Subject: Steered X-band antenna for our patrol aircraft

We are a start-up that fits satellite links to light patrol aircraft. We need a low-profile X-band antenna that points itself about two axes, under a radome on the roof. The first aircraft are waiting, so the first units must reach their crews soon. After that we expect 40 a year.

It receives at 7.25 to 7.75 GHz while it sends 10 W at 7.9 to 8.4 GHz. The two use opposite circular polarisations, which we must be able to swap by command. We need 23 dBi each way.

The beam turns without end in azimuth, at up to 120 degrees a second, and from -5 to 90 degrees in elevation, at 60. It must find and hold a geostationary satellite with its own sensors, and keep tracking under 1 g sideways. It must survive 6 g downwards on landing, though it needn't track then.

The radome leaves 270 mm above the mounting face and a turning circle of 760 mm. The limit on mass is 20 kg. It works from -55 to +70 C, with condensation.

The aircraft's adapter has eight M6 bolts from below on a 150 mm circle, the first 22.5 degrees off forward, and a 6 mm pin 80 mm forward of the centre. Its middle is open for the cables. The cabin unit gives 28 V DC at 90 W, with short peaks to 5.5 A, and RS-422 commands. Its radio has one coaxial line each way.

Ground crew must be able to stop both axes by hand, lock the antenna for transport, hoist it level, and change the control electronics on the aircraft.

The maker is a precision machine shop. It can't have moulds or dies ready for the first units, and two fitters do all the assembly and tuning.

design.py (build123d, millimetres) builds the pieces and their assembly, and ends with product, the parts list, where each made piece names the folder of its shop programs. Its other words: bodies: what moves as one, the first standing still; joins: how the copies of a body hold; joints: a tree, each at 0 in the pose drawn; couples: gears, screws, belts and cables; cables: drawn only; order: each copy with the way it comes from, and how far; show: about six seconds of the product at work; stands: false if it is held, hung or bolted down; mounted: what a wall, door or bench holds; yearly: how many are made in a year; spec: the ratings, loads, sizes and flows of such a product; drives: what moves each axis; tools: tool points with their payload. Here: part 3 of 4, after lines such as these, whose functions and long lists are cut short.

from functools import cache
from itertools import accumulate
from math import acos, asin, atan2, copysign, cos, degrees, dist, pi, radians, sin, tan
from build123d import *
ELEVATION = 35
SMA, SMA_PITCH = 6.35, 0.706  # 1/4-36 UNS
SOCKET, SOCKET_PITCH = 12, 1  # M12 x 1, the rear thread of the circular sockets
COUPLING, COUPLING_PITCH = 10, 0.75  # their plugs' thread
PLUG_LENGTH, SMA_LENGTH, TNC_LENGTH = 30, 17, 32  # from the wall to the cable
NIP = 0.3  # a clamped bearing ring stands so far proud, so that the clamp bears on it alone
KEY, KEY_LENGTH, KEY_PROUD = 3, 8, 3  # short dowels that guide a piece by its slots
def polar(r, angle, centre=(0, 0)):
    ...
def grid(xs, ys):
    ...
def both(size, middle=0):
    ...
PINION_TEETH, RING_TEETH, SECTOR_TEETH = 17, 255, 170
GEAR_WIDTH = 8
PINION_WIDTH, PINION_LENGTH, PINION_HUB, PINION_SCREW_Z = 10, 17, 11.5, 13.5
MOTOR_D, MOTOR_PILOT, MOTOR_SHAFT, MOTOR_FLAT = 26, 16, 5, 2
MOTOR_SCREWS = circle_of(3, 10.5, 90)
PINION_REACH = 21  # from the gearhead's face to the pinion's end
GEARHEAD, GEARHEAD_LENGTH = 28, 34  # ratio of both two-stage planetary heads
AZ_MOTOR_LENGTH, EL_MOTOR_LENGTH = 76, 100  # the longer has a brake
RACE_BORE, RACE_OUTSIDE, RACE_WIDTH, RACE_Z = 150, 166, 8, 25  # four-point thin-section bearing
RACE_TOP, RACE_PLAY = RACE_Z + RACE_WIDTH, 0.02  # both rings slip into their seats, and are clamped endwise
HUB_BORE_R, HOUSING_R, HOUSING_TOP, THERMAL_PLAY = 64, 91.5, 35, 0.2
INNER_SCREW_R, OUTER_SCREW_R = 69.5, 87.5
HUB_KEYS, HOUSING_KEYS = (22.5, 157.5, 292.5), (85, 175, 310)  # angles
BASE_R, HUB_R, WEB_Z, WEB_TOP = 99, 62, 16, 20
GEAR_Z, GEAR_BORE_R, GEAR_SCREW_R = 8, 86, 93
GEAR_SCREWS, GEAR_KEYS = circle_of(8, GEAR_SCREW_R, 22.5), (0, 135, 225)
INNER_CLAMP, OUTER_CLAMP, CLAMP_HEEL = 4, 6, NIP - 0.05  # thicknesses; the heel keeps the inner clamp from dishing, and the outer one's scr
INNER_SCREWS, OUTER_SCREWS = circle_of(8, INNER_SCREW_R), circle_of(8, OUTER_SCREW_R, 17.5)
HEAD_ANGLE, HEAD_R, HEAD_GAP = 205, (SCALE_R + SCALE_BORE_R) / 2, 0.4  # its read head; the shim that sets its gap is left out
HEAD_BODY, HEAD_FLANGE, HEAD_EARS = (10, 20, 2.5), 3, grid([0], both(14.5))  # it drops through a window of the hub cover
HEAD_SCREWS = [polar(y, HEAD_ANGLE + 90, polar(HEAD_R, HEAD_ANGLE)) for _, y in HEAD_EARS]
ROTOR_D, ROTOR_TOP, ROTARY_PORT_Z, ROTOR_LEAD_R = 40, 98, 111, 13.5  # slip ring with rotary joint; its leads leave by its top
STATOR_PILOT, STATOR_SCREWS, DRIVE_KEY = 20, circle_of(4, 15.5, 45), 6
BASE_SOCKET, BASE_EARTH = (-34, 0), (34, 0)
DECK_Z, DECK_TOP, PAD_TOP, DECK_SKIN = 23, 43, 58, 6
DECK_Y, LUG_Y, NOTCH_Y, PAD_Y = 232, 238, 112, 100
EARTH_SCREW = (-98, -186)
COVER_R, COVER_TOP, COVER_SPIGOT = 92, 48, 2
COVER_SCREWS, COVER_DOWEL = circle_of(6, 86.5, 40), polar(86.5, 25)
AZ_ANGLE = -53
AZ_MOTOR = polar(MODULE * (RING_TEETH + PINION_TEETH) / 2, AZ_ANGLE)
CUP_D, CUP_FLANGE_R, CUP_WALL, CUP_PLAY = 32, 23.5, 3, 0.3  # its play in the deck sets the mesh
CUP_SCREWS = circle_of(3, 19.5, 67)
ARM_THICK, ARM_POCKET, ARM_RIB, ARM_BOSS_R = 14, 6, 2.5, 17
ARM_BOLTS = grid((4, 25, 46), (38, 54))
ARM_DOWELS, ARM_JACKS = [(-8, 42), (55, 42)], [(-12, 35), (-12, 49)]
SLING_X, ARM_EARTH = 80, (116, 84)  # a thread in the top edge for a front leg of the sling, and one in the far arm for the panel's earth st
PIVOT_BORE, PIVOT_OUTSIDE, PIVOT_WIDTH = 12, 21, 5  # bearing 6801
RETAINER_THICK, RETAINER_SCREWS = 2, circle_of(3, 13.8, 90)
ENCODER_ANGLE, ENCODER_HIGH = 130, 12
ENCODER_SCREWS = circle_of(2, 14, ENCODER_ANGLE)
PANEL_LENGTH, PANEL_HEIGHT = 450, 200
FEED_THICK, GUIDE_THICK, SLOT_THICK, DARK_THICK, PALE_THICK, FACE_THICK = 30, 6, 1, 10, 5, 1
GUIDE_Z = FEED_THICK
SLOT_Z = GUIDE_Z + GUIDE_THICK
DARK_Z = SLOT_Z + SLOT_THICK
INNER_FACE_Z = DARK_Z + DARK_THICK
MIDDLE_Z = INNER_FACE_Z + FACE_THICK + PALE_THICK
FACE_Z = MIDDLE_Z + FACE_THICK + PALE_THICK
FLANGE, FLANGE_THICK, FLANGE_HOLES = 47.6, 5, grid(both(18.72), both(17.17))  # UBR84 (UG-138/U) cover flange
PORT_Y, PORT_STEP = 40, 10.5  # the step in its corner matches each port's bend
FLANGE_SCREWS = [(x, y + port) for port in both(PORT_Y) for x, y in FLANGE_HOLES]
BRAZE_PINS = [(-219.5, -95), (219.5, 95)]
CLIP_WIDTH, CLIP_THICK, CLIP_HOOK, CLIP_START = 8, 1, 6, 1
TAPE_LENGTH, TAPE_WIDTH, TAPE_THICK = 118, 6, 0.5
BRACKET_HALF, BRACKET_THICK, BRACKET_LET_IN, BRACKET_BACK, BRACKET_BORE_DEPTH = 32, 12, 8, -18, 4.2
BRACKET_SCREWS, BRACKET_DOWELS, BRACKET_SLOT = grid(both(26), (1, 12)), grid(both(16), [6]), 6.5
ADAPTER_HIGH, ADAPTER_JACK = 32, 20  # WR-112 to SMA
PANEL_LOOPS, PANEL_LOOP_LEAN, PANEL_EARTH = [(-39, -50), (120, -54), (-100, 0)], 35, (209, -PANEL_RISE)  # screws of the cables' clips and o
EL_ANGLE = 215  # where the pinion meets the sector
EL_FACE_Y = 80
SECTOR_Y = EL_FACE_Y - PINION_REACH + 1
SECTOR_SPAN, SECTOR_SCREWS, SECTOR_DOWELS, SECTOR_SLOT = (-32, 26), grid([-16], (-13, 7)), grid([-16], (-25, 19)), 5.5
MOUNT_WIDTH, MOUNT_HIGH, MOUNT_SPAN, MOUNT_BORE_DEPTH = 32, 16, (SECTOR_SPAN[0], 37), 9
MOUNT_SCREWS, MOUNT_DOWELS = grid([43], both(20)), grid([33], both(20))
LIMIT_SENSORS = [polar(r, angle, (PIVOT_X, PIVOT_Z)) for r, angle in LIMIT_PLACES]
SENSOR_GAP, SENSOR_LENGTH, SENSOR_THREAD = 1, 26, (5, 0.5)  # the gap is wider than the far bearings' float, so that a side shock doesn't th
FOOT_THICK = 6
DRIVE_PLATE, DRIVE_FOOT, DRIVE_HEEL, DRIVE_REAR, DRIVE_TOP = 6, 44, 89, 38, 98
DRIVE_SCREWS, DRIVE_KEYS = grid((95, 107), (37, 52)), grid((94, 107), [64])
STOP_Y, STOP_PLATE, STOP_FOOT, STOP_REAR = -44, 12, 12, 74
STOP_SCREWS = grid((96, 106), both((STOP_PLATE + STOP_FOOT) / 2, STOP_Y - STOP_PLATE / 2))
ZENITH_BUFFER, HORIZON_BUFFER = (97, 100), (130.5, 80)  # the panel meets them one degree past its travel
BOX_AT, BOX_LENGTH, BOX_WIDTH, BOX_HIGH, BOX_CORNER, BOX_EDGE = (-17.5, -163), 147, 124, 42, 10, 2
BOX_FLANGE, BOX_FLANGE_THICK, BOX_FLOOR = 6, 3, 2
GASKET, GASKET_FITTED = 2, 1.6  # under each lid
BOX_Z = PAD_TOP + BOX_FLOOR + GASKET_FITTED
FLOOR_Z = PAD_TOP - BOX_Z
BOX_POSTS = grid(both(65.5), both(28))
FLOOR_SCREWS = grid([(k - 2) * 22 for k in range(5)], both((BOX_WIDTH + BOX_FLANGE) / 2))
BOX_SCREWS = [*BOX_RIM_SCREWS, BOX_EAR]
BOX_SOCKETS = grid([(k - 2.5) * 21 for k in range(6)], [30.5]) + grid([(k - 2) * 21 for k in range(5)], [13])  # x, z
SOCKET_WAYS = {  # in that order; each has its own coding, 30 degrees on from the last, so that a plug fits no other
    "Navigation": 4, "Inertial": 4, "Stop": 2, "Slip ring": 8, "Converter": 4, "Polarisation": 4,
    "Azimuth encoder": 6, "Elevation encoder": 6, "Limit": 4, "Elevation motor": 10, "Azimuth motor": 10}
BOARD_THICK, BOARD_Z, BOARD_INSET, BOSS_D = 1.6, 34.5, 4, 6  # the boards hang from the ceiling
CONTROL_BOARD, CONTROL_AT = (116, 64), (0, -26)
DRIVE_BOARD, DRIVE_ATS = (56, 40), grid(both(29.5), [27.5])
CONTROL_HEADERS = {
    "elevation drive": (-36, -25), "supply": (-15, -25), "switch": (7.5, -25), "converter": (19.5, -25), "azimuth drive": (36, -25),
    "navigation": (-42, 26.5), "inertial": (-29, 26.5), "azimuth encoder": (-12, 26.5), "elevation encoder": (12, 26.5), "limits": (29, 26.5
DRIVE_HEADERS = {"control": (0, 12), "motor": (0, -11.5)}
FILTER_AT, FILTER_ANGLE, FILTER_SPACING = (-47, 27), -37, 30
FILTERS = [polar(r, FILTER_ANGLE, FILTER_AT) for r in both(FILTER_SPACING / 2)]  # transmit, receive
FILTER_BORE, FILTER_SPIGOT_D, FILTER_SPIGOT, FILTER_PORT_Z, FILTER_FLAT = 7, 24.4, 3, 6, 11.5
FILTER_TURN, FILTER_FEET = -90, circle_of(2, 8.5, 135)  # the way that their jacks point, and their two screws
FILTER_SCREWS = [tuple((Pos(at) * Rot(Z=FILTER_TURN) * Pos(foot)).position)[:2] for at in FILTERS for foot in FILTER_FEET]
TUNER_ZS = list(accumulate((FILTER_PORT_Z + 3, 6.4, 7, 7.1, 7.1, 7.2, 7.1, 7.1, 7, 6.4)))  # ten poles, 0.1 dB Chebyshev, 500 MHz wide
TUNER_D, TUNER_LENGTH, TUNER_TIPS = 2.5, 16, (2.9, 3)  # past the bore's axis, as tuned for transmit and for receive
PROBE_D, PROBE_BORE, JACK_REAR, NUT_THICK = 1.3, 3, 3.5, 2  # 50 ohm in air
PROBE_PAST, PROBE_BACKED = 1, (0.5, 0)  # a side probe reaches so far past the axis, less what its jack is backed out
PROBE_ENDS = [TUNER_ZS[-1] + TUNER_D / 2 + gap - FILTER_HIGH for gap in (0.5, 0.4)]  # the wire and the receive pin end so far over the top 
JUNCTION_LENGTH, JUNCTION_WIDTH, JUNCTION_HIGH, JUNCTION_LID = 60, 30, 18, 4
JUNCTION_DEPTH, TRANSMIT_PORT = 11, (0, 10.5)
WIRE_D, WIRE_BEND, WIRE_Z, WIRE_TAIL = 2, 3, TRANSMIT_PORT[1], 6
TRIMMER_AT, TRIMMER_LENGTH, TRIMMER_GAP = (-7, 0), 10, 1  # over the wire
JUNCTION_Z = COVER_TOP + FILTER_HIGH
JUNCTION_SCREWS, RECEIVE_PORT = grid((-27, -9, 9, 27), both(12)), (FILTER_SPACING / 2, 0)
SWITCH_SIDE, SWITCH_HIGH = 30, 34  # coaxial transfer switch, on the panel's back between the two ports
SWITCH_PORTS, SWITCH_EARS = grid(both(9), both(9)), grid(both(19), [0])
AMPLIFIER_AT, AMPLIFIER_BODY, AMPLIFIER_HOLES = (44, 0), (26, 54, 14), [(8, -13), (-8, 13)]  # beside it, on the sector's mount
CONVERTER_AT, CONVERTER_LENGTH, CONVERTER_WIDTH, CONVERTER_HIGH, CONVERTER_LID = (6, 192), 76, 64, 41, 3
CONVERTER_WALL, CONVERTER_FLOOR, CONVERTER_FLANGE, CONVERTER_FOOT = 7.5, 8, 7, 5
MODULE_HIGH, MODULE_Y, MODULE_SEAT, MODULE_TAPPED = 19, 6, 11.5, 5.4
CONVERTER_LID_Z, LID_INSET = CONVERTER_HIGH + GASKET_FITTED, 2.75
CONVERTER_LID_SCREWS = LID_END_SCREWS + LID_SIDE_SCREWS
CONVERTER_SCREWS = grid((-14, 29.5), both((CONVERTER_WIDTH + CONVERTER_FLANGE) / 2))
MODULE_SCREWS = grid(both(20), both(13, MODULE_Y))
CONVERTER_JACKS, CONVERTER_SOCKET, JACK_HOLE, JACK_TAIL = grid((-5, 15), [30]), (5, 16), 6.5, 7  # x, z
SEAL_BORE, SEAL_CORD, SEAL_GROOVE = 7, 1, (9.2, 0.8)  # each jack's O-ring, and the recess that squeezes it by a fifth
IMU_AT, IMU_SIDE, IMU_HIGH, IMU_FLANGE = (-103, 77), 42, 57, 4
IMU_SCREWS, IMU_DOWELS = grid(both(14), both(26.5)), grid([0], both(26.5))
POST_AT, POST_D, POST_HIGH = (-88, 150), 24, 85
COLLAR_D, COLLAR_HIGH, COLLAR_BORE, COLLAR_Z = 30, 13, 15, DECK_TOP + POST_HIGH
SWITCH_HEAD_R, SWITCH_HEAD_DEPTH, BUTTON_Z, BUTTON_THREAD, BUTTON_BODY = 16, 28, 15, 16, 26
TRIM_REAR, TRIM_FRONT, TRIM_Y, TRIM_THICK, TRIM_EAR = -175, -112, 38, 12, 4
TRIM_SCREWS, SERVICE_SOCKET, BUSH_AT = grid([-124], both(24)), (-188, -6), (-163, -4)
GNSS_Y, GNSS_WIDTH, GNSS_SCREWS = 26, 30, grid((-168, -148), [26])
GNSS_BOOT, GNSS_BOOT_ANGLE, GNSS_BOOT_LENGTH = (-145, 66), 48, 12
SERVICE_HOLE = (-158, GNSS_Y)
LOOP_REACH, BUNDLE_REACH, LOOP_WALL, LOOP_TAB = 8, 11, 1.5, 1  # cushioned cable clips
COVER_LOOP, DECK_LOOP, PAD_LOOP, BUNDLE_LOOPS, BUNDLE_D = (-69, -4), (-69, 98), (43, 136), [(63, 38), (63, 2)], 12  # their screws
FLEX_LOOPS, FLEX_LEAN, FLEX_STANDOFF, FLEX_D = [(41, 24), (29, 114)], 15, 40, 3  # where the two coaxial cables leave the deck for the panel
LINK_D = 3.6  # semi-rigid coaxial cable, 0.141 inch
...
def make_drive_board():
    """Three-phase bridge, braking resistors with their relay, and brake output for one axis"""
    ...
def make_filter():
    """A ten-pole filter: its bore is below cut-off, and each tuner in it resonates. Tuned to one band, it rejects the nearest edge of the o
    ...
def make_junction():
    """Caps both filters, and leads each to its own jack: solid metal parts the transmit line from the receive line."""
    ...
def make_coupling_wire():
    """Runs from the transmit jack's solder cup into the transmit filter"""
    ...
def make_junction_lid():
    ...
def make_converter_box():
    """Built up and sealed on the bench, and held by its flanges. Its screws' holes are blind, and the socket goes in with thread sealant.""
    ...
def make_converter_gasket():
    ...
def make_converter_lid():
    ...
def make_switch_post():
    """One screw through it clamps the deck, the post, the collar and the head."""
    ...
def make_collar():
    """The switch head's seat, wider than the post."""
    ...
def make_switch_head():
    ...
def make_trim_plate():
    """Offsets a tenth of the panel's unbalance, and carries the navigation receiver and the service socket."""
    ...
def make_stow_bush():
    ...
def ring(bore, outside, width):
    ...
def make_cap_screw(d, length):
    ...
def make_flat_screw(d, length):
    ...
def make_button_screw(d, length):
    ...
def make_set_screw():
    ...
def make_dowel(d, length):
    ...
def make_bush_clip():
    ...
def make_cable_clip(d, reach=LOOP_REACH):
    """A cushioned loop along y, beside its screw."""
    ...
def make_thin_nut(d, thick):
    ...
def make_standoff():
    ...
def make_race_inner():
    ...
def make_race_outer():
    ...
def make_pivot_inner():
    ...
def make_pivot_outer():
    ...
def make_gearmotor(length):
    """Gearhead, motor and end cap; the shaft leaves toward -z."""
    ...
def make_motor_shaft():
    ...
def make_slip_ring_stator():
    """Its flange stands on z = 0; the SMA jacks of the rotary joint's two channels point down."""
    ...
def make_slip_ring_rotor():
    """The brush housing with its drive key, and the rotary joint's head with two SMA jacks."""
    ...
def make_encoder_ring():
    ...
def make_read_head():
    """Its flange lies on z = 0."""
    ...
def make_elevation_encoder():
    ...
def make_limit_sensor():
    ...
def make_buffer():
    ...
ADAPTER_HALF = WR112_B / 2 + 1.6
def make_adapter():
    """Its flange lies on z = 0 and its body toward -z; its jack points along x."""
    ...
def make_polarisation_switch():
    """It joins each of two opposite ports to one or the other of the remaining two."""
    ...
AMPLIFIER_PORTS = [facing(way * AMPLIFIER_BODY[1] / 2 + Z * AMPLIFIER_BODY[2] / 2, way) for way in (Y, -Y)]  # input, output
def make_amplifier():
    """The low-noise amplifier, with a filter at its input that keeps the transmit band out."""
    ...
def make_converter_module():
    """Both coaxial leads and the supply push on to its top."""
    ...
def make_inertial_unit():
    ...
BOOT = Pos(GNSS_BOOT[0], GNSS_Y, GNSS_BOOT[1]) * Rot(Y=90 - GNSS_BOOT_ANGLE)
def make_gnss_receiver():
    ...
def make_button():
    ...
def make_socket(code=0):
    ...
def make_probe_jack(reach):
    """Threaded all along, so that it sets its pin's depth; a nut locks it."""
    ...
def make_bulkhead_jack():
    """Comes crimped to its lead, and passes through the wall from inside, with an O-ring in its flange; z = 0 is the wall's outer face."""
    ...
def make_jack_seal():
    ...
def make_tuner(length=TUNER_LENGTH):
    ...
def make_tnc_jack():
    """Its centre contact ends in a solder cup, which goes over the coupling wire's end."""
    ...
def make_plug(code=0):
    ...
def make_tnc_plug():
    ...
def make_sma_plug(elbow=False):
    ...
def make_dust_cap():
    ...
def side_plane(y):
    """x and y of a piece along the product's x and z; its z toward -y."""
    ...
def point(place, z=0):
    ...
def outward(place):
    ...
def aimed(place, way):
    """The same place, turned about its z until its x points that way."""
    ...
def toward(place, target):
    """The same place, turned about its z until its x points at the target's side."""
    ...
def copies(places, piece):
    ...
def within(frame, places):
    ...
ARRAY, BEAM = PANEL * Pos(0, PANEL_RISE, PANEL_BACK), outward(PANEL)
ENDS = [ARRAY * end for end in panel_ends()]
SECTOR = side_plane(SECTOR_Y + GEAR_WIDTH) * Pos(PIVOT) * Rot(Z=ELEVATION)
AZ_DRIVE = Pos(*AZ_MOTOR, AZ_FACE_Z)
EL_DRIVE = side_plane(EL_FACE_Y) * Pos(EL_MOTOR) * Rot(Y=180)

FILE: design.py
SHAFTS = [AZ_DRIVE * Rot(Z=meshing(AZ_ANGLE, 0, RING_TEETH)), EL_DRIVE * Rot(Z=180 - meshing(EL_ANGLE, ELEVATION, SECTOR_TEETH))]
PINIONS = [shaft * Pos(Z=-PINION_REACH) for shaft in SHAFTS]
RETAINER = side_plane(NIP - DECK_Y) * Pos(PIVOT) * Rot(Y=180)
ENCODER = side_plane(DECK_Y + ARM_THICK) * Pos(PIVOT) * Rot(Z=2 * ENCODER_ANGLE) * Rot(X=180)
BOX = Pos(*BOX_AT, BOX_Z)
BOARDS = [BOX * Pos(*at, BOARD_Z) * Rot(X=180) for at in (CONTROL_AT, *DRIVE_ATS)]
JUNCTION = Pos(*FILTER_AT, JUNCTION_Z) * Rot(Z=FILTER_ANGLE)
CAVITIES = [Pos(*at, COVER_TOP) * Rot(Z=FILTER_TURN) for at in FILTERS]
CONVERTER = Pos(*CONVERTER_AT, PAD_TOP)
IMU = Pos(*IMU_AT, DECK_TOP)
SWITCH_HEAD = side_plane(POST_AT[1] + SWITCH_HEAD_DEPTH / 2) * Pos(POST_AT[0], COLLAR_Z + COLLAR_HIGH + BUTTON_Z)
BOX_PORTS = [BOX * place for place in on_side(BOX_SOCKETS, BOX_WIDTH / 2, Y)]
CONVERTER_PORT = CONVERTER * on_side([CONVERTER_SOCKET], -CONVERTER_WIDTH / 2, -Y)[0]
SERVICE_PORT = Pos(*SERVICE_SOCKET, DECK_TOP + TRIM_EAR)
FILTER_PORTS = [aimed(cavity * facing((FILTER_FLAT, 0, FILTER_PORT_Z), X), Z) for cavity in CAVITIES]
FILTER_JACKS = [port * Pos(Z=backed) for port, backed in zip(FILTER_PORTS, PROBE_BACKED)]
TUNERS = [cavity * facing((tip - TUNER_LENGTH, 0, z), -X) for cavity, tip in zip(CAVITIES, TUNER_TIPS) for z in TUNER_ZS]
BOX_JACKS = [CONVERTER * place for place in on_side(CONVERTER_JACKS, -CONVERTER_WIDTH / 2, -Y)]
RECEIVE_JACK = JUNCTION * Pos(*RECEIVE_PORT, JUNCTION_HIGH + JUNCTION_LID) * Rot(Z=110)
TRANSMIT_JACK = JUNCTION * on_side([TRANSMIT_PORT], JUNCTION_WIDTH / 2, Y)[0]
ROTARY_JACKS = [facing(way * 8 + Z * ROTARY_PORT_Z, way) for way in (-Y, Y)]
ADAPTERS = [ARRAY * Pos(Y=y) for y in both(PORT_Y)]
SWITCH, AMPLIFIER = ARRAY * Rot(X=180), ARRAY * Pos(*AMPLIFIER_AT, -MOUNT_HIGH) * Rot(Y=180)
PANEL_JACKS = [aimed(adapter * facing((ADAPTER_HALF, 0, -ADAPTER_JACK), X), -BEAM) for adapter in ADAPTERS]  # lower, upper
AMPLIFIER_IN, AMPLIFIER_OUT = (aimed(AMPLIFIER * port, -BEAM) for port in AMPLIFIER_PORTS)
TO_UPPER, TO_RECEIVE, FROM_TRANSMIT, TO_LOWER = within(SWITCH, on_top(SWITCH_PORTS, SWITCH_HIGH))
LINKS = [(toward(port, point(jack, SMA_LENGTH)), jack) for port, jack in zip((TO_LOWER, TO_UPPER, TO_RECEIVE), (*PANEL_JACKS, AMPLIFIER_IN))]
PANEL_ELBOWS = [*[end for link in LINKS for end in link], FROM_TRANSMIT * Rot(Z=90)]
ELBOWS, STRAIGHTS = [*FILTER_JACKS, RECEIVE_JACK], [*BOX_JACKS, *ROTARY_JACKS]
PAIR_CLIPS, CABLE_CLIP = [Pos(*DECK_LOOP, DECK_TOP), Pos(*COVER_LOOP, COVER_TOP)], Pos(*PAD_LOOP, PAD_TOP) * Rot(Z=180)
STANDOFFS = [Pos(*FLEX_LOOPS[0], COVER_TOP), Pos(*FLEX_LOOPS[1], PAD_TOP) * Rot(Z=90 + FLEX_LEAN), Pos(*LEAD_LOOP, COVER_TOP) * Rot(Z=LEAD_LEAN)]
COAX_CLIPS = [*[foot * Pos(Z=FLEX_STANDOFF) for foot in STANDOFFS], ARRAY * Pos(PANEL_LOOPS[0]) * Rot(Y=180),
              ARRAY * Pos(PANEL_LOOPS[1]) * Rot(Z=-PANEL_LOOP_LEAN) * Rot(X=180), ARRAY * Pos(PANEL_LOOPS[2]) * Rot(Z=-90) * Rot(X=180)]
BUNDLE_CLIPS = on_top(BUNDLE_LOOPS, COVER_TOP)
EARTHS = [Pos(*EARTH_SCREW, DECK_TOP), Pos(*BASE_EARTH, WEB_TOP), *on_side([ARM_EARTH], DECK_Y, -Y), ARRAY * beneath([PANEL_EARTH], 0)[0]]
SENSORS = on_side(LIMIT_SENSORS, SECTOR_Y + GEAR_WIDTH + SENSOR_GAP, Y)
ARM_SEATS = [place for s in (-1, 1) for place in on_side(ARM_BOLTS, s * (DECK_Y + ARM_THICK - ARM_POCKET), s * Y)]
BEARINGS = [end * Pos(Z=STUB_SHOULDER + k * PIVOT_WIDTH) for end in ENDS for k in (0, 1)]
CAPS = [end * Pos(Z=STUB_SHOULDER + 2 * PIVOT_WIDTH) for end in ENDS]


if __name__ == "__main__":
    cavity, shaft, washer, key = make_filter(), make_motor_shaft(), ring(4.3, 9, 0.8), make_dowel(KEY, KEY_LENGTH)
    assembly = Compound(children=[
        make_base(),  # Base-1
        Pos(Z=GEAR_Z) * make_ring_gear(),  # Ring gear-1
        *copies(radial(GEAR_SCREW_R, GEAR_KEYS, 2), make_dowel(5, 12)),  # Gear dowel
        *copies(on_top(GEAR_SCREWS, GEAR_Z + GEAR_WIDTH), make_flat_screw(4, 14)),  # Gear screw
        Pos(Z=WEB_TOP) * make_slip_ring_stator(),  # Slip ring stator-1
        Pos(Z=WEB_TOP) * make_slip_ring_rotor(),  # Slip ring rotor-1
        *copies(beneath(STATOR_SCREWS, WEB_Z), make_cap_screw(3, 10)),  # Stator screw
        beneath([BASE_SOCKET], WEB_Z)[0] * make_socket(),  # Supply socket-1
        *copies(radial(INNER_SCREW_R, HUB_KEYS, WEB_TOP + KEY_PROUD - KEY_LENGTH), key),  # Hub key
        make_bearing_hub(),  # Bearing hub-1
        Pos(Z=RACE_Z) * make_race_inner(),  # Azimuth inner ring-1
        Pos(Z=RACE_Z) * make_race_outer(),  # Azimuth outer ring-1
        Pos(Z=RACE_TOP) * make_inner_clamp(),  # Inner clamp-1
        *copies(on_top(INNER_SCREWS, RACE_TOP + INNER_CLAMP), make_flat_screw(3, 25)),  # Inner clamp screw
        Pos(Z=RACE_TOP) * make_encoder_ring(),  # Encoder ring-1
        make_deck(),  # Deck-1
        *copies(radial(OUTER_SCREW_R, HOUSING_KEYS, HOUSING_TOP - KEY_PROUD), key),  # Housing key
        make_bearing_housing(),  # Bearing housing-1
        Pos(Z=OUTER_CLAMP_Z) * make_outer_clamp(),  # Outer clamp-1
        *copies(beneath(OUTER_SCREWS, OUTER_CLAMP_Z - OUTER_CLAMP), make_flat_screw(3, 25)),  # Outer clamp screw
        *copies(EARTHS, washer),  # Earth washer
        *copies([seat * Pos(Z=0.8) for seat in EARTHS], make_cap_screw(4, 8)),  # Earth screw
        Pos(Z=DECK_TOP) * make_hub_cover(),  # Hub cover-1
        Pos(*COVER_DOWEL, DECK_TOP - 5) * make_dowel(3, 10),  # Cover dowel-1

        *copies(on_top(COVER_SCREWS, COVER_TOP), make_cap_screw(3, 12)),  # Cover screw
        Pos(*polar(HEAD_R, HEAD_ANGLE), COVER_TOP) * Rot(Z=HEAD_ANGLE) * make_read_head(),  # Read head-1
        *copies(on_top(HEAD_SCREWS, COVER_TOP + HEAD_FLANGE), make_cap_screw(2.5, 8)),  # Read head screw
        AZ_DRIVE * make_motor_cup(),  # Motor cup-1
        *copies(on_top(shifted(CUP_SCREWS, AZ_MOTOR), DECK_TOP + CUP_WALL), make_cap_screw(3, 10)),  # Cup screw
        AZ_DRIVE * make_gearmotor(AZ_MOTOR_LENGTH),  # Azimuth gearmotor-1
        SHAFTS[0] * shaft,  # Azimuth shaft-1
        *copies(within(AZ_DRIVE, beneath(MOTOR_SCREWS, -CUP_WALL)), make_cap_screw(2.5, 8)),  # Azimuth motor screw
        *copies(PINIONS, make_pinion()),  # Pinion
        *copies([place * facing((MOTOR_FLAT + 4, 0, PINION_SCREW_Z), X) for place in PINIONS], make_set_screw()),  # Set screw
        side_plane(EL_FACE_Y) * make_drive_bracket(),  # Drive bracket-1
        *copies(on_top(DRIVE_KEYS, DECK_TOP + KEY_PROUD - KEY_LENGTH), key),  # Bracket key
        EL_DRIVE * make_gearmotor(EL_MOTOR_LENGTH),  # Elevation gearmotor-1
        SHAFTS[1] * shaft,  # Elevation shaft-1
        *copies(within(EL_DRIVE, beneath(MOTOR_SCREWS, -DRIVE_PLATE)), make_cap_screw(2.5, 10)),  # Elevation motor screw
        *copies(SENSORS, make_limit_sensor()),  # Limit sensor
        *copies(on_side(LIMIT_SENSORS, EL_FACE_Y, Y) + on_side(LIMIT_SENSORS, EL_FACE_Y - DRIVE_PLATE, -Y), make_thin_nut(SENSOR_THREAD[0], 2.5)),  # Sensor nut
        side_plane(STOP_Y) * make_stop_bracket(),  # Stop bracket-1
        *copies([facing((x, STOP_Y - STOP_PLATE / 2, z), way) for (x, z), way in ((ZENITH_BUFFER, Z), (HORIZON_BUFFER, X))], make_buffer()),  # Buffer
        *copies(on_top(DRIVE_SCREWS + STOP_SCREWS, DECK_TOP + FOOT_THICK), make_cap_screw(4, 14)),  # Foot screw
        side_plane(-DECK_Y) * make_near_arm(),  # Near arm-1
        side_plane(DECK_Y) * make_far_arm(),  # Far arm-1
        *copies([place for s in (-1, 1) for place in on_side(ARM_DOWELS, s * (DECK_Y - 8), s * Y)], make_dowel(4, 16)),  # Arm dowel
        *copies(ARM_SEATS, washer),  # Arm washer
        *copies([seat * Pos(Z=0.8) for seat in ARM_SEATS], make_cap_screw(4, 18)),  # Arm screw
        RETAINER * make_retainer(),  # Retainer-1
        *copies(within(RETAINER, on_top(RETAINER_SCREWS, RETAINER_THICK)), make_flat_screw(2, 6)),  # Retainer screw
        *copies(BEARINGS, make_pivot_inner()),  # Pivot inner ring
        *copies(BEARINGS, make_pivot_outer()),  # Pivot outer ring
        *copies(CAPS, make_pivot_cap()),  # Pivot cap
        CAPS[0] * Pos(Z=CAP_HIGH) * make_flat_screw(4, 10),  # Cap screw-1
        CAPS[1] * Pos(Z=CAP_HIGH) * make_flat_screw(4, 10),  # Magnet screw-1
        ENCODER * make_elevation_encoder(),  # Elevation encoder-1
        *copies(within(ENCODER, on_top(ENCODER_SCREWS, ENCODER_HIGH)), make_cap_screw(2.5, 16)),  # Encoder screw
        ARRAY * make_feed_plate(),  # Feed plate-1
        ARRAY * Pos(Z=GUIDE_Z) * make_guide_plate(),  # Guide plate-1
        ARRAY * Pos(Z=SLOT_Z) * make_slot_plate(),  # Slot plate-1
        *copies(within(ARRAY, on_top(BRAZE_PINS, DARK_Z - 12.2)), make_dowel(3, 12)),  # Braze pin
        ARRAY * Pos(Z=DARK_Z) * make_dark_spacer(),  # Dark spacer-1
        *copies([ARRAY * Pos(Z=z + FACE_THICK) for z in (INNER_FACE_Z, MIDDLE_Z)], make_pale_spacer()),  # Pale spacer
        ARRAY * Pos(Z=MIDDLE_Z) * make_middle_polariser(),  # Middle polariser-1
        *copies([ARRAY * Pos(Z=z) for z in (FACE_Z, INNER_FACE_Z)], make_polariser()),  # Polariser
        *copies(within(ARRAY, clip_places()), make_edge_clip()),  # Edge clip
        *copies(within(ARRAY, clip_screw_places(CLIP_THICK)), make_button_screw(2.5, 6)),  # Clip screw
        *copies([ARRAY * facing((s * PANEL_LENGTH / 2, (TAPE_LENGTH - PANEL_HEIGHT) / 2, DARK_Z - TAPE_WIDTH / 2), s * X) for s in (-1, 1)], make_edge_tape()),  # Edge tape
        *copies(ENDS, make_end_bracket()),  # End bracket
        *copies(ENDS, make_stub_shaft()),  # Stub shaft
        *copies([end * place for end in ENDS for place in on_top(BRACKET_DOWELS, -6)], make_dowel(3, 12)),  # Bracket dowel
        *copies([end * place for end in ENDS for place in on_top(BRACKET_SCREWS, BRACKET_THICK - BRACKET_BORE_DEPTH)], make_cap_screw(4, 16)),  # Bracket screw
        ARRAY * make_sector_mount(),  # Sector mount-1
        *copies(within(ARRAY, on_top(MOUNT_DOWELS, -5)), make_dowel(3, 10)),  # Mount dowel
        *copies(within(ARRAY, beneath(MOUNT_SCREWS, MOUNT_BORE_DEPTH - MOUNT_HIGH)), make_cap_screw(4, 16)),  # Mount screw
        SECTOR * make_sector(),  # Sector-1
        *copies(within(SECTOR, on_top(SECTOR_DOWELS, 3)), make_dowel(3, 10)),  # Sector dowel
        *copies(within(SECTOR, beneath(SECTOR_SCREWS, 0)), make_cap_screw(4, 16)),  # Sector screw
        *copies(ADAPTERS, make_adapter()),  # Adapter
        *copies(within(ARRAY, beneath(FLANGE_SCREWS, -FLANGE_THICK)), make_cap_screw(4, 12)),  # Adapter screw
        SWITCH * make_polarisation_switch(),  # Polarisation switch-1
        *copies(within(SWITCH, on_top(SWITCH_EARS, 3)), make_cap_screw(3, 8)),  # Switch screw
        AMPLIFIER * make_amplifier(),  # Amplifier-1
        *copies(within(AMPLIFIER, on_top(AMPLIFIER_HOLES, AMPLIFIER_BODY[2])), make_cap_screw(3, 20)),  # Amplifier screw
        AMPLIFIER_OUT * make_sma_plug(),  # Amplifier plug-1
        *copies(PANEL_ELBOWS, make_sma_plug(elbow=True)),  # Panel plug
        BOX * make_control_box(),  # Control box-1
        BOX * Pos(Z=-(GASKET + GASKET_FITTED) / 2) * make_box_gasket(),  # Box gasket-1
        BOX * Pos(Z=FLOOR_Z) * make_box_floor(),  # Box floor-1
        *copies(within(BOX, beneath(FLOOR_SCREWS + BOX_POSTS, FLOOR_Z)), make_flat_screw(2, 6)),  # Floor screw
        *copies(within(BOX, on_top(BOX_SCREWS, BOX_FLANGE_THICK)), make_cap_screw(3, 12)),  # Box screw
        BOARDS[0] * make_control_board(),  # Control board-1
        *copies(BOARDS[1:], make_drive_board()),  # Drive board
        *copies(within(BOX, beneath(BOARD_SCREWS, BOARD_Z - BOARD_THICK)), make_cap_screw(2.5, 5)),  # Board screw
        BOX_PORTS[0] * make_socket(1),  # Navigation socket-1
        BOX_PORTS[1] * make_socket(2),  # Inertial socket-1
        BOX_PORTS[2] * make_socket(3),  # Stop socket-1
        BOX_PORTS[3] * make_socket(4),  # Slip ring socket-1
        BOX_PORTS[4] * make_socket(5),  # Converter socket-1
        BOX_PORTS[5] * make_socket(6),  # Polarisation socket-1
        BOX_PORTS[6] * make_socket(7),  # Azimuth encoder socket-1
        BOX_PORTS[7] * make_socket(8),  # Elevation encoder socket-1
        BOX_PORTS[8] * make_socket(9),  # Limit socket-1
        BOX_PORTS[9] * make_socket(10),  # Elevation motor socket-1
        BOX_PORTS[10] * make_socket(11),  # Azimuth motor socket-1
        *copies([CONVERTER_PORT, SERVICE_PORT], make_socket()),  # Socket
        BOX_PORTS[0] * make_plug(1),  # Navigation plug-1
        BOX_PORTS[1] * make_plug(2),  # Inertial plug-1
        BOX_PORTS[2] * make_plug(3),  # Stop plug-1
        BOX_PORTS[3] * make_plug(4),  # Slip ring plug-1
        BOX_PORTS[4] * make_plug(5),  # Converter plug-1
        BOX_PORTS[5] * make_plug(6),  # Polarisation plug-1
        BOX_PORTS[6] * make_plug(7),  # Azimuth encoder plug-1
        BOX_PORTS[7] * make_plug(8),  # Elevation encoder plug-1
        BOX_PORTS[8] * make_plug(9),  # Limit plug-1
        BOX_PORTS[9] * make_plug(10),  # Elevation motor plug-1
        BOX_PORTS[10] * make_plug(11),  # Azimuth motor plug-1
        CONVERTER_PORT * make_plug(),  # Plug-1
        SERVICE_PORT * make_dust_cap(),  # Dust cap-1
        CAVITIES[0] * cavity,  # Transmit filter-1
        CAVITIES[1] * cavity,  # Receive filter-1
        *copies(beneath(FILTER_SCREWS, DECK_TOP), make_cap_screw(3, 10)),  # Filter screw
        JUNCTION * make_junction(),  # Junction-1
        JUNCTION * Pos(Z=JUNCTION_HIGH) * make_junction_lid(),  # Junction lid-1
        *copies(within(JUNCTION, on_top(JUNCTION_SCREWS, JUNCTION_HIGH + JUNCTION_LID)), make_button_screw(2.5, 8)),  # Junction screw
        JUNCTION * Pos(Z=WIRE_Z) * make_coupling_wire(),  # Coupling wire-1
        *copies(TUNERS, make_tuner()),  # Tuner
        JUNCTION * Pos(*TRIMMER_AT, WIRE_Z + WIRE_D / 2 + TRIMMER_GAP + TRIMMER_LENGTH) * make_tuner(TRIMMER_LENGTH),  # Trimmer-1
        *copies(FILTER_JACKS, make_probe_jack(FILTER_FLAT + PROBE_PAST)),  # Probe jack
        RECEIVE_JACK * make_probe_jack(JUNCTION_HIGH + JUNCTION_LID - PROBE_ENDS[1]),  # Output jack-1
        *copies(BOX_JACKS, make_bulkhead_jack()),  # SMA jack
        *copies([jack * Pos(Z=-CONVERTER_WALL - SEAL_GROOVE[1] / 2) for jack in BOX_JACKS], make_jack_seal()),  # Jack seal
        *copies([*BOX_JACKS, *FILTER_PORTS, RECEIVE_JACK], make_thin_nut(SMA, NUT_THICK)),  # Jack nut
        *copies(STRAIGHTS, make_sma_plug()),  # SMA plug
        *copies(ELBOWS, make_sma_plug(elbow=True)),  # SMA elbow
        TRANSMIT_JACK * make_tnc_jack(),  # TNC jack-1
        TRANSMIT_JACK * make_tnc_plug(),  # TNC plug-1
        CONVERTER * make_converter_box(),  # Converter box-1
        CONVERTER * Pos(Z=CONVERTER_FLOOR) * make_converter_module(),  # Converter module-1
        *copies(within(CONVERTER, on_top(MODULE_SCREWS, CONVERTER_FLOOR + MODULE_SEAT)), make_cap_screw(3, 16)),  # Module screw
        *copies(within(CONVERTER, on_top(CONVERTER_SCREWS, CONVERTER_FOOT)), make_cap_screw(3, 10)),  # Converter screw
        CONVERTER * Pos(Z=CONVERTER_LID_Z - (GASKET + GASKET_FITTED) / 2) * make_converter_gasket(),  # Converter gasket-1
        CONVERTER * Pos(Z=CONVERTER_LID_Z) * make_converter_lid(),  # Converter lid-1
        *copies(within(CONVERTER, on_top(CONVERTER_LID_SCREWS, CONVERTER_LID_Z + CONVERTER_LID)), make_flat_screw(2, 8)),  # Lid screw
        IMU * make_inertial_unit(),  # Inertial unit-1
        *copies(within(IMU, on_top(IMU_DOWELS, -5)), make_dowel(3, 10)),  # Inertial unit dowel
        *copies(within(IMU, on_top(IMU_SCREWS, IMU_FLANGE)), make_cap_screw(3, 10)),  # Inertial unit screw
        Pos(*POST_AT, DECK_TOP) * make_switch_post(),  # Switch post-1
        beneath([POST_AT], DECK_TOP - DECK_SKIN)[0] * make_cap_screw(6, 110),  # Post screw-1
        Pos(*POST_AT, COLLAR_Z) * make_collar(),  # Collar-1
        SWITCH_HEAD * make_switch_head(),  # Switch head-1
        SWITCH_HEAD * Pos(Z=SWITCH_HEAD_DEPTH) * make_button(),  # Maintenance switch-1
        Pos(Z=DECK_TOP) * make_trim_plate(),  # Trim plate-1
        *copies(on_top(TRIM_SCREWS, DECK_TOP + TRIM_THICK - 5.5), make_cap_screw(5, 16)),  # Trim screw
        Pos(*BUSH_AT, DECK_TOP + TRIM_THICK) * make_stow_bush(),  # Stow bush-1
        Pos(*BUSH_AT, DECK_TOP - 1.35) * Rot(Z=90) * make_bush_clip(),  # Bush clip-1
        make_gnss_receiver(),  # Navigation receiver-1
        *copies(beneath(GNSS_SCREWS, DECK_TOP), make_cap_screw(4, 20)),  # Receiver screw
        *copies(PAIR_CLIPS, make_cable_clip(6)),  # Pair clip
        CABLE_CLIP * make_cable_clip(4),  # Cable clip-1
        *copies(BUNDLE_CLIPS, make_cable_clip(BUNDLE_D, BUNDLE_REACH)),  # Bundle clip
        *copies(STANDOFFS, make_standoff()),  # Standoff
        *copies(COAX_CLIPS, make_cable_clip(FLEX_D)),  # Coax clip
        *copies([clip * Pos(Z=LOOP_TAB) for clip in (*PAIR_CLIPS, CABLE_CLIP, *BUNDLE_CLIPS, *COAX_CLIPS)], make_cap_screw(3, 6)),  # Harness screw
    ])


# ================================================================ harness
JACKETS = {"black": "#181818", "red": "#d8283a", "grey": "#8c8c8c", "brown": "#a86a3c", "tin": "#b4b4b0"}


def from_plug(place, length, straight):
    """The end of a plug, and the first corner of its cable."""
    return [point(place, length), point(place, length + straight)]


def course(corners, body):
    """Points and directions along a cable that rounds each corner as widely as its legs allow."""
    p = [Vector(c) for c in corners]
    legs = [b - a for a, b in zip(p, p[1:])]
    share = [leg.length / (1 if k in (0, len(legs) - 1) else 2) for k, leg in enumerate(legs)]
    stops = [(p[0], legs[0])]
    for k in range(1, len(legs)):
        reach = min(share[k - 1], share[k])
        stops += [(p[k] - legs[k - 1].normalized() * reach, legs[k - 1]), (p[k] + legs[k].normalized() * reach, legs[k])]
    stops.append((p[-1], legs[-1]))
    kept = [a for a, b in zip(stops, stops[1:]) if (b[0] - a[0]).length > 1] + stops[-1:]
    kept[0] = stops[0]
    return [[body, [round(v, 2) for v in at], [round(v, 3) for v in way.normalized()]] for at, way in kept]


def cable(d, colour, corners, body="deck", on_panel=()):
    """A cable on one body. If it goes on to the panel, it hangs free between the two."""
    return {"d": d, "finish": JACKETS[colour] + " plastic", "through": course(corners, body) + (course(on_panel, "panel") if on_panel else [])}


def through_clip(clip, d, before, after, x=0, z=0, reach=LOOP_REACH):
    """A straight run through a clip's loop, toward its -y, so far off the loop's middle."""
    return [point(clip * Pos(x - reach, y, z + d / 2 + LOOP_WALL)) for y in (before, -after)]


def in_bundle(angle, before, after):
    """A run through both bundle clips, at this angle round their loops."""
    first, last = (through_clip(clip, BUNDLE_D, before, after, *polar(0.3 * BUNDLE_D, angle), BUNDLE_REACH) for clip in BUNDLE_CLIPS)
    return [first[0], last[1]]


def to_terminal(seat, way, straight):
    """The last corner of an earth lead, and its end in the ring terminal under a screw's washer, which is left out"""
    return [tuple(Vector(point(seat, 1.3)) + way * reach) for reach in (4.5 + straight, 4.5)]


def on_array(*corners):
    return [point(ARRAY * Pos(corner)) for corner in corners]


def from_elbow(jack, straight):
    return from_plug(jack * facing((0, 0, SMA_LENGTH), X), 10, straight)


def link(first, last):
    """A semi-rigid cable between two elbows, with one bend."""
    return [*from_elbow(first, 0)[:1], tuple(Vector(point(last, SMA_LENGTH)) - BEAM * BEAM.dot(Vector(point(last)) - Vector(point(first, SMA_LENGTH)))), *from_elbow(last, 0)[:1]]


def to_box(k, straight=14):
    return from_plug(BOX_PORTS[k], PLUG_LENGTH, straight)[::-1]


def beside(corners, by):
    return [tuple(Vector(c) + Vector(by)) for c in corners]


def header(board, at, drop):
    """A plug on a board, and the corner below it where its wires turn."""
    return from_plug(BOARDS[board] * Pos(*at), BOARD_THICK + 7, drop)


def inside(k, board, at):
    """The wires from socket k of the control box to their plug on a board."""
    start, plug = from_plug(BOX_PORTS[k], -6, -6), header(board, at, 8 + k * 0.9)
    return cable(1.8, "grey", [*start, (*start[1][:2], plug[1][2] - 3), *plug[::-1]] if start[0][2] > plug[0][2] else [*start, (*plug[1][:2], start[0][2]), plug[0]])


def power_lead(k, board, at, straight, drop=POWER_DROP):
    """The same for the supply or a motor, whose thicker wires need wider bends."""
    start, plug = from_plug(BOX_PORTS[k], -6, -straight), header(board, at, drop)
    down = [(*start[1][:2], plug[1][2])] if start[0][2] > plug[0][2] else []
    return cable(POWER_D, "grey", [*start, *down, *plug[::-1]])


NAVIGATION_RUN = [*from_plug(BOOT, GNSS_BOOT_LENGTH, 44), (-58, -2, 138), *to_box(0, 24)]
SWITCH_RUN = [*through_clip(PAIR_CLIPS[0], 6, 18, 18), *through_clip(PAIR_CLIPS[1], 6, 60, 31), (-46, -38, 105), *to_box(2, 12)]
ROTOR_LEADS = on_top(grid(both(ROTOR_LEAD_R), [0]), ROTOR_TOP)
STATOR_LEADS = [Rot(Z=angle) * facing((ROTOR_D / 2, 0, WEB_TOP + 4), X) for angle in (60, 95)]
SWITCH_LEAD, SWITCH_TERMINAL = (SWITCH * facing((s * SWITCH_SIDE / 2, s * 8, 14), s * X) for s in (-1, 1))
AMPLIFIER_LEAD = AMPLIFIER * facing((AMPLIFIER_BODY[0] / 2, -8, 4), X)
AZ_MOTOR_LEAD = AZ_DRIVE * Rot(Z=110) * facing((MOTOR_D / 2, 0, AZ_MOTOR_LENGTH - 5), X)
EL_MOTOR_LEAD = EL_DRIVE * facing((MOTOR_D / 2, 0, EL_MOTOR_LENGTH - 5), X)
ENCODER_LEAD = side_plane(DECK_Y + ARM_THICK + 6) * Pos(PIVOT) * facing((-ARM_BOSS_R, 0, 0), -X)

# Rails. 28 V, regulated by the cabin unit, 4.9 A at most: supply socket, slip ring, socket 4, 5 A fuse in a holder on the control board. Supply and return take two ways each.
#   28 V drives, 4.1 A at most, through an 8 A relay contact and, in series, a transistor that starts them softly. The maintenance switch (socket 3) feeds the relay's coil and
#   the transistor's gate, so that pressing it cuts both drives twice over, and the processor watches both. The relay holds itself by its second contact: the drives stay off
#   until the cabin unit resets them. A drive without power closes its motor on three resistors, which brake it with 1 A and 0.018 N m at most.
#   5 V, 0.7 A, and 3.3 V, 0.1 A, from converters on the control board; each drive board makes its own for its processor and Hall sensors.
#   Each lead that takes 28 V or 5 V out of the box has a resettable fuse of its own, which still holds its load at 85 C, and is rated under its plug.
#   Wires: thin-wall ETFE for 150 C. Each way of the supply, the drives' feeds and the motors' phases is AWG 24; the signal and brake wires beside them are AWG 28.
# Azimuth motor (2 A peak) and its Hall sensors: drive board 2, socket 11. Elevation motor (2 A peak), Hall sensors and brake (0.1 A): drive board 1, socket 10.
# On the control board: azimuth encoder (5 V, SSI on RS-422, socket 7), elevation encoder (the same, socket 8), both limit sensors (28 V, socket 9),
#   navigation receiver (5 V, serial, socket 1), inertial unit (5 V, serial, socket 2), converter (28 V, 0.3 A, socket 5),
#   polarisation switch (28 V, 0.2 A) and, from its terminals, the amplifier (28 V, 0.06 A): socket 6.
# Each RS-422 pair, the host's and the encoders', passes a TVS array at its header on the control board.
# The service socket is the navigation receiver's own. No lead passes a closed hole, so each is fitted with its plug on.
# Earth: a strap from the panel to the far arm, whose foot is bare on the deck; a lead from the deck over four ways of the slip ring to the base.
# Transmit: rotary joint, transmit filter, across the elevation axis, polarisation switch, one half of the array.
# Receive: the other half, that switch, amplifier, across the elevation axis, receive filter, converter, rotary joint. Only the adapter, two semi-rigid links, the switch and the
#   amplifier's own filter lie ahead of the gain: 1.25 dB, for a system noise of 240 K.
#   The switch crosses the halves over. Halves and switch part the two by 30 dB at least, and that filter by 50 dB: 10 W sent leave -40 dBm at the amplifier and -76 dBm at the converter.
# The two coaxial cables and the switch's lead hang free across the elevation axis, clipped on both sides. From clip to clip the black is 179 long, the red 168 and the lead 206,
#   and their clips part by 167, 159 and 108 at most.
CABLES = [
    cable(3, "black", [*from_plug(STATOR_LEADS[1], 0, 14), (BASE_SOCKET[0], 26, 36), (*BASE_SOCKET, 34), (*BASE_SOCKET, WEB_Z + 6)], "base"),
    cable(2.5, "grey", [*from_plug(STATOR_LEADS[0], 0, 16), *to_terminal(EARTHS[1], Y, 22)], "base"),
    cable(2.5, "grey", [*from_plug(ROTOR_LEADS[0], 0, 14), (-26, -30, 96), (-45, -50, 73), *to_terminal(EARTHS[0], Y, 92)]),
    cable(2.5, "grey", [*to_terminal(EARTHS[2], -X, 12)[::-1], (98, 200, 90)], on_panel=[*on_array((172, -10, -16)), *to_terminal(EARTHS[3], -Y, 22)]),
    cable(5, "black", [*from_plug(ROTOR_LEADS[1], 0, 22), (10, -38, 116), *to_box(3, 18)]),
    cable(4, "black", beside(NAVIGATION_RUN, (-1.2, 0, 1.6))),
    cable(4, "red", beside(NAVIGATION_RUN, (1.2, 0, -1.6))),
    cable(4, "black", [*from_plug(IMU * facing((0, -IMU_SIDE / 2, 30), -Y), 0, 40), (-86, -30, 113), (-53, -34, 116), *to_box(1, 16)]),
    cable(3, "black", [*from_plug(SWITCH_HEAD * Pos(X=3), SWITCH_HEAD_DEPTH - BUTTON_BODY, -19), (-60, 181, 146), (-76, 140, 96), *beside(SWITCH_RUN, (-1.2, 0, 0.9))]),
    cable(3, "red", [*from_plug(SWITCH_HEAD * Pos(X=-3), SWITCH_HEAD_DEPTH - BUTTON_BODY, -19), (-104, 181, 124), (-119, 160, 78), (-100, 128, 56), *beside(SWITCH_RUN, (1.2, 0, -0.9))]),
    cable(3, "black", [*from_plug(Pos(*polar(HEAD_R, HEAD_ANGLE), COVER_TOP), HEAD_FLANGE, 23), *to_box(6)]),
    cable(4, "black", [*from_plug(CONVERTER_PORT, PLUG_LENGTH, 17), *in_bundle(195, 36, 20), (20, -30, 84), *to_box(4, 16)]),
    cable(4, "black", [*from_plug(ENCODER_LEAD, 0, 24), (52, 252, 102), (51, 218, 102), *through_clip(CABLE_CLIP, 4, 34, 42)[::-1], *in_bundle(270, 30, 24), (23, -41, 53), (-27, -37, 56), *to_box(7)]),
    cable(2.5, "grey", [*from_plug(SENSORS[0], SENSOR_LENGTH, 8), (60, 105, 94), *in_bundle(125, 49, 24), (20, -30, 62), (-6, -38, 61), *to_box(8)]),
    cable(2.5, "grey", [*from_plug(SENSORS[1], SENSOR_LENGTH, 6), (71, 117, 98), *in_bundle(55, 50, 24), (20, -36, 65), (-10, -38, 65), *to_box(8)]),
    cable(4.5, "black", [*from_plug(EL_MOTOR_LEAD, 0, 18), (62, 111, 68), *in_bundle(345, 36, 35), (10, -42, 72), *to_box(9, 16)]),
    cable(4, "black", [*from_plug(AZ_MOTOR_LEAD, 0, 19), (24.5, -59, 76), *to_box(10, 0)[1:]]),
    cable(FLEX_D, "black", [to_box(5)[1], *through_clip(COAX_CLIPS[2], FLEX_D, 24, 17), (80, -65, 88)],
          on_panel=[*on_array((-130, -16, -8), (-150, -16, -6), (-150, 8, -3)), *through_clip(COAX_CLIPS[5], FLEX_D, 4, 50)[1:], *from_plug(SWITCH_LEAD, 0, 16)[::-1]]),
    cable(1.5, "grey", [*from_plug(SWITCH_TERMINAL, 0, 5), *from_plug(AMPLIFIER_LEAD, 0, 5)[::-1]], "panel"),
    cable(3, "red", [*from_plug(ROTARY_JACKS[0], SMA_LENGTH, 14), (-40, -32, 104), *from_elbow(FILTER_JACKS[0], 32)[::-1]]),
    cable(FLEX_D, "red", [*from_plug(TRANSMIT_JACK, TNC_LENGTH, 18), *through_clip(COAX_CLIPS[1], FLEX_D, 19, 16), (62, 126, 99)],
          on_panel=[*on_array((139, -23, -11)), *through_clip(COAX_CLIPS[4], FLEX_D, 38, 26)[::-1], *on_array((24, -70, -6), (-9, -68, -30)), *from_elbow(PANEL_ELBOWS[-1], 30)[::-1]]),

    *[cable(LINK_D, "tin", link(*ends), "panel") for ends in LINKS],
    cable(FLEX_D, "black", [*from_elbow(FILTER_JACKS[1], 28), (-17, 2, 110), (-10, 60, 98), *through_clip(COAX_CLIPS[0], FLEX_D, 36, 22)],
          on_panel=[*on_array((-31, -14, -18)), *through_clip(COAX_CLIPS[3], FLEX_D, 23, 36), *from_plug(AMPLIFIER_OUT, SMA_LENGTH, 38)[::-1]]),
    cable(3, "black", [*from_elbow(RECEIVE_JACK, 14), (-14, 96, 128), *from_plug(BOX_JACKS[0], SMA_LENGTH, 22)[::-1]]),
    cable(3, "red", [*from_plug(ROTARY_JACKS[1], SMA_LENGTH, 24), (16, 74, 116), *from_plug(BOX_JACKS[1], SMA_LENGTH, 44)[::-1]]),
    cable(1.5, "grey", [*from_plug(SERVICE_PORT, -6, -5.5), (*SERVICE_HOLE, DECK_TOP - 7.5), (*SERVICE_HOLE, DECK_TOP + 4), (*SERVICE_HOLE, DECK_TOP + TRIM_THICK)]),
    cable(2.5, "black", [(-184, GNSS_Y, 81), (-193, GNSS_Y - 4, 80), (-207, 12, 50), (-203, -2, 52), (-199.5, -6, 58)]),  # the dust cap's lanyard
    *[cable(2.2, "brown", [point(jack, -CONVERTER_WALL - JACK_TAIL), point(jack, -CONVERTER_WIDTH / 2)]) for jack in BOX_JACKS],
    cable(2, "grey", [*from_plug(CONVERTER_PORT, -6, -8), *from_plug(CONVERTER * facing((CONVERTER_SOCKET[0], 0, CONVERTER_FLOOR + MODULE_HIGH + 4), -Y), 0, 18)[::-1]]),
    *[power_lead(k, 0, CONTROL_HEADERS[name], 10) if name == "supply" else inside(k, 0, CONTROL_HEADERS[name]) for k, name in enumerate(
        ("navigation", "inertial", "switch", "supply", "converter", "polarisation", "azimuth encoder", "elevation encoder", "limits"))],
    power_lead(9, 1, DRIVE_HEADERS["motor"], 17), power_lead(10, 2, DRIVE_HEADERS["motor"], 3.8, 13),
    *[cable(2, "grey", [*header(0, CONTROL_HEADERS[name], 9), *header(k, DRIVE_HEADERS["control"], 9)[::-1]]) for k, name in ((1, "elevation drive"), (2, "azimuth drive"))]]


# ================================================================ product
def made(name, material, finish, **more):
    return {name: {"folder": name.lower().replace(" ", "_"), "material": material, "finish": finish, **more}}


def thread(male, d, pitch, start, end):
    return {"male": male, "d": d, "pitch": pitch, "from": list(start), "to": list(end)}


def axial(male, d, pitch, z0, z1, at=(0, 0)):
    return thread(male, d, pitch, (*at, z0), (*at, z1))


def unit(name, finish, grams, threads=(), material="aluminium"):
    return {"bought": name, "finish": finish, "material": material, "grams": grams, "threads": list(threads)}


def every(name, last, first=1):
    return [f"{name}-{k}" for k in range(first, last + 1)]


def put(names, way, travel=30):
    return {"put": [names] if isinstance(names, str) else names, "from": [round(v, 4) for v in way], "travel": travel}


def each(name, places, first=1, travel=30):
    """One step for each copy, which comes along its own axis."""
    return [put(f"{name}-{k}", outward(place), travel) for k, place in enumerate(places, first)]


AL, AL7075, STAINLESS, BRASS = "aluminium 6061-T6", "aluminium 7075-T6", "stainless steel 303", "brass C360"
PALE, OLIVE, GOLD, STEEL = "#e2e7df anodised aluminium", "#8c7c4c anodised aluminium", "#c2a050 gold", "stainless steel"
SLIP_RING = "slip ring, 12 ways 5 A, with two-channel coaxial rotary joint to 18 GHz"
AZ_GEARMOTOR = "brushless gear motor 26 mm, 24 V 30 W, Hall sensors, planetary 28:1"
EL_GEARMOTOR = "brushless gear motor 26 mm, 24 V 30 W, Hall sensors, planetary 28:1, power-off brake 24 V 2 W"
AZ_BEARING = "four-point thin-section ball bearing 150 x 166 x 8, preloaded, sealed"
MOTOR_THREADS = [axial(False, 2.5, 0.45, 0, 6, at) for at in MOTOR_SCREWS]
SOCKET_THREADS = [axial(True, SOCKET, SOCKET_PITCH, 0, -6), axial(True, COUPLING, COUPLING_PITCH, 2.5, 8)]
JACK_THREADS = [axial(True, SMA, SMA_PITCH, -JACK_REAR, 8)]
SMA_NUT, PLUG_NUT = [axial(False, SMA, SMA_PITCH, 3, 8)], [axial(False, COUPLING, COUPLING_PITCH, 3, 8)]
MOTOR_TORQUE, TORQUE_PER_AMP, CURRENT_LIMIT = 0.026, 0.018, 2  # N m rated; N m an ampere; the drive boards' trip
GAIN = GEARHEAD * 0.8 * 0.95  # the head's ratio, less its losses and the spur mesh's
AZ_RATIO, EL_RATIO = RING_TEETH / PINION_TEETH, SECTOR_TEETH / PINION_TEETH
STANDARD = {
    "ISO2338 5x12": ["Gear dowel"], "ISO2338 4x16": ["Arm dowel"], "ISO2338 3x12": ["Bracket dowel"],
    "ISO2338 3x10": ["Cover dowel", "Mount dowel", "Sector dowel", "Inertial unit dowel"], "ISO2338 3x8": ["Hub key", "Housing key", "Bracket key"],
    "ISO10642 M4x14": ["Gear screw"], "ISO10642 M4x10": ["Cap screw"], "ISO10642 M3x25": ["Inner clamp screw", "Outer clamp screw"],
    "ISO10642 M2x8": ["Lid screw"], "ISO10642 M2x6": ["Retainer screw", "Floor screw"],
    "ISO4762 M6x110": ["Post screw"], "ISO4762 M5x16": ["Trim screw"], "ISO4762 M4x20": ["Receiver screw"], "ISO4762 M4x14": ["Foot screw"],
    "ISO4762 M4x16": ["Bracket screw", "Mount screw", "Sector screw"], "ISO4762 M4x12": ["Adapter screw"], "ISO4762 M4x8": ["Earth screw"],
    "ISO4762 M3x20": ["Amplifier screw"], "ISO4762 M3x16": ["Module screw"], "ISO4762 M3x12": ["Cover screw", "Box screw"],
    "ISO4762 M3x10": ["Stator screw", "Cup screw", "Inertial unit screw", "Filter screw", "Converter screw"], "ISO4762 M3x8": ["Switch screw"], "ISO4762 M3x6": ["Harness screw"],
    "ISO4762 M2.5x16": ["Encoder screw"], "ISO4762 M2.5x10": ["Elevation motor screw"], "ISO4762 M2.5x8": ["Azimuth motor screw", "Read head screw"], "ISO4762 M2.5x5": ["Board screw"],
    "ISO7380 M2.5x6": ["Clip screw"], "ISO7380 M2.5x8": ["Junction screw"], "ISO4026 M3x4": ["Set screw"],
    "DIN6799 12": ["Bush clip"], "ISO7089 M4": ["Earth washer"], "BEARING 6801": ["Pivot inner ring", "Pivot outer ring"]}

BOX_SOCKET_COPIES, BOX_PLUG_COPIES = ([f"{name} {part}-1" for name in SOCKET_WAYS] for part in ("socket", "plug"))
DECK_CLIP_COPIES = [*every("Pair clip", 2), "Cable clip-1", *every("Bundle clip", 2), *every("Coax clip", 3)]
BASE_COPIES = ["Base-1", "Ring gear-1", *every("Gear dowel", 3), *every("Gear screw", 8), "Slip ring stator-1", *every("Stator screw", 4), "Supply socket-1", "Earth washer-2", "Earth screw-2",
               *every("Hub key", 3), "Bearing hub-1", "Azimuth inner ring-1", "Inner clamp-1", *every("Inner clamp screw", 8), "Encoder ring-1"]
PANEL_COPIES = ["Feed plate-1", "Guide plate-1", "Slot plate-1", *every("Braze pin", 2), "Dark spacer-1", *every("Pale spacer", 2), *every("Polariser", 2), "Middle polariser-1", *every("Edge clip", 12),
                *every("Clip screw", 24), *every("Edge tape", 2), *every("End bracket", 2), *every("Stub shaft", 2), *every("Bracket dowel", 4), *every("Bracket screw", 8),
                "Sector mount-1", *every("Mount dowel", 2), *every("Mount screw", 2), "Sector-1", *every("Sector dowel", 2), *every("Sector screw", 2),
                *every("Adapter", 2), *every("Adapter screw", 8), "Polarisation switch-1", *every("Switch screw", 2), "Amplifier-1", *every("Amplifier screw", 2), "Amplifier plug-1",
                *every("Panel plug", len(PANEL_ELBOWS)), *every("Coax clip", 6, 4), *every("Harness screw", 11, 9), "Earth washer-4", "Earth screw-4",
                *every("Pivot inner ring", 4), *every("Pivot cap", 2), "Cap screw-1", "Magnet screw-1"]
DECK_COPIES = ["Deck-1", *every("Housing key", 3), "Bearing housing-1", "Azimuth outer ring-1", "Outer clamp-1", *every("Outer clamp screw", 8), "Slip ring rotor-1",
               "Earth washer-1", "Earth screw-1", "Earth washer-3", "Earth screw-3", "Hub cover-1", "Cover dowel-1",
               *every("Cover screw", 6), "Read head-1", *every("Read head screw", 2), "Motor cup-1", *every("Cup screw", 3), "Azimuth gearmotor-1", *every("Azimuth motor screw", 3),
               "Drive bracket-1", *every("Bracket key", 2), "Elevation gearmotor-1", *every("Elevation motor screw", 3), *every("Limit sensor", 2), *every("Sensor nut", 4), "Stop bracket-1", *every("Buffer", 2),
               *every("Foot screw", 8), "Near arm-1", "Far arm-1", *every("Arm dowel", 4), *every("Arm washer", 12), *every("Arm screw", 12), "Retainer-1", *every("Retainer screw", 3),
               *every("Pivot outer ring", 4), "Elevation encoder-1", *every("Encoder screw", 2), "Control box-1", "Box gasket-1", "Box floor-1", *every("Floor screw", 14), *every("Box screw", 4),
               "Control board-1", *every("Drive board", 2), *every("Board screw", 14), *BOX_SOCKET_COPIES, *BOX_PLUG_COPIES, *every("Socket", 2), "Plug-1", "Dust cap-1", "Transmit filter-1", "Receive filter-1",
               *every("Filter screw", 4), "Junction-1", "Junction lid-1", *every("Junction screw", 8), "Coupling wire-1", *every("Tuner", len(TUNERS)), "Trimmer-1", *every("Probe jack", 2), "Output jack-1",
               *every("SMA jack", 2), *every("Jack seal", 2), *every("Jack nut", 5), *every("SMA plug", len(STRAIGHTS)), *every("SMA elbow", len(ELBOWS)), "TNC jack-1", "TNC plug-1",
               "Converter box-1", "Converter module-1", *every("Module screw", 4), *every("Converter screw", 4), "Converter gasket-1", "Converter lid-1",
               *every("Lid screw", len(CONVERTER_LID_SCREWS)), "Inertial unit-1",
               *every("Inertial unit dowel", 2), *every("Inertial unit screw", 4), "Switch post-1", "Post screw-1", "Collar-1", "Switch head-1", "Maintenance switch-1",
               "Trim plate-1", *every("Trim screw", 2), "Stow bush-1", "Bush clip-1", "Navigation receiver-1", *every("Receiver screw", 2),
               *DECK_CLIP_COPIES, *every("Standoff", 3), *every("Harness screw", 8)]


def pressed(name, numbers, into):
    return [[f"{name}-{k}", into, "press"] for k in numbers]


def torques(gain):
    return {"rated": round(MOTOR_TORQUE * gain, 1), "peak": round(TORQUE_PER_AMP * CURRENT_LIMIT * gain, 1)}


def bearing(k):
    return [f"Pivot inner ring-{k}", f"Pivot outer ring-{k}"]


def end_group(k, way):
    return [{"group": f"trunnion {k}", "steps": [{"put": [f"End bracket-{k}"]}, put(f"Stub shaft-{k}", -way)]},
            put(every("Bracket dowel", 2 * k, 2 * k - 1), way), put(f"@trunnion {k}", way), put(every("Bracket screw", 4 * k, 4 * k - 3), way)]


def clip_steps(first, last):
    way = outward(ARRAY * clip_places()[first - 1])
    return [put(every("Edge clip", last, first), way), put(every("Clip screw", 2 * last, 2 * first - 1), way)]


def earth_steps(k):
    return [put(f"Earth {part}-{k}", outward(EARTHS[k - 1])) for part in ("washer", "screw")]


def pinion_steps(k, way):
    return [put(f"Pinion-{k}", way), put(f"Set screw-{k}", outward(PINIONS[k - 1] * facing((0, 0, 0), X)), 10)]


ORDER = [
    {"group": "array", "steps": [{"put": ["Feed plate-1"]}, put(every("Braze pin", 2), BEAM), put("Guide plate-1", BEAM), put("Slot plate-1", BEAM)]},
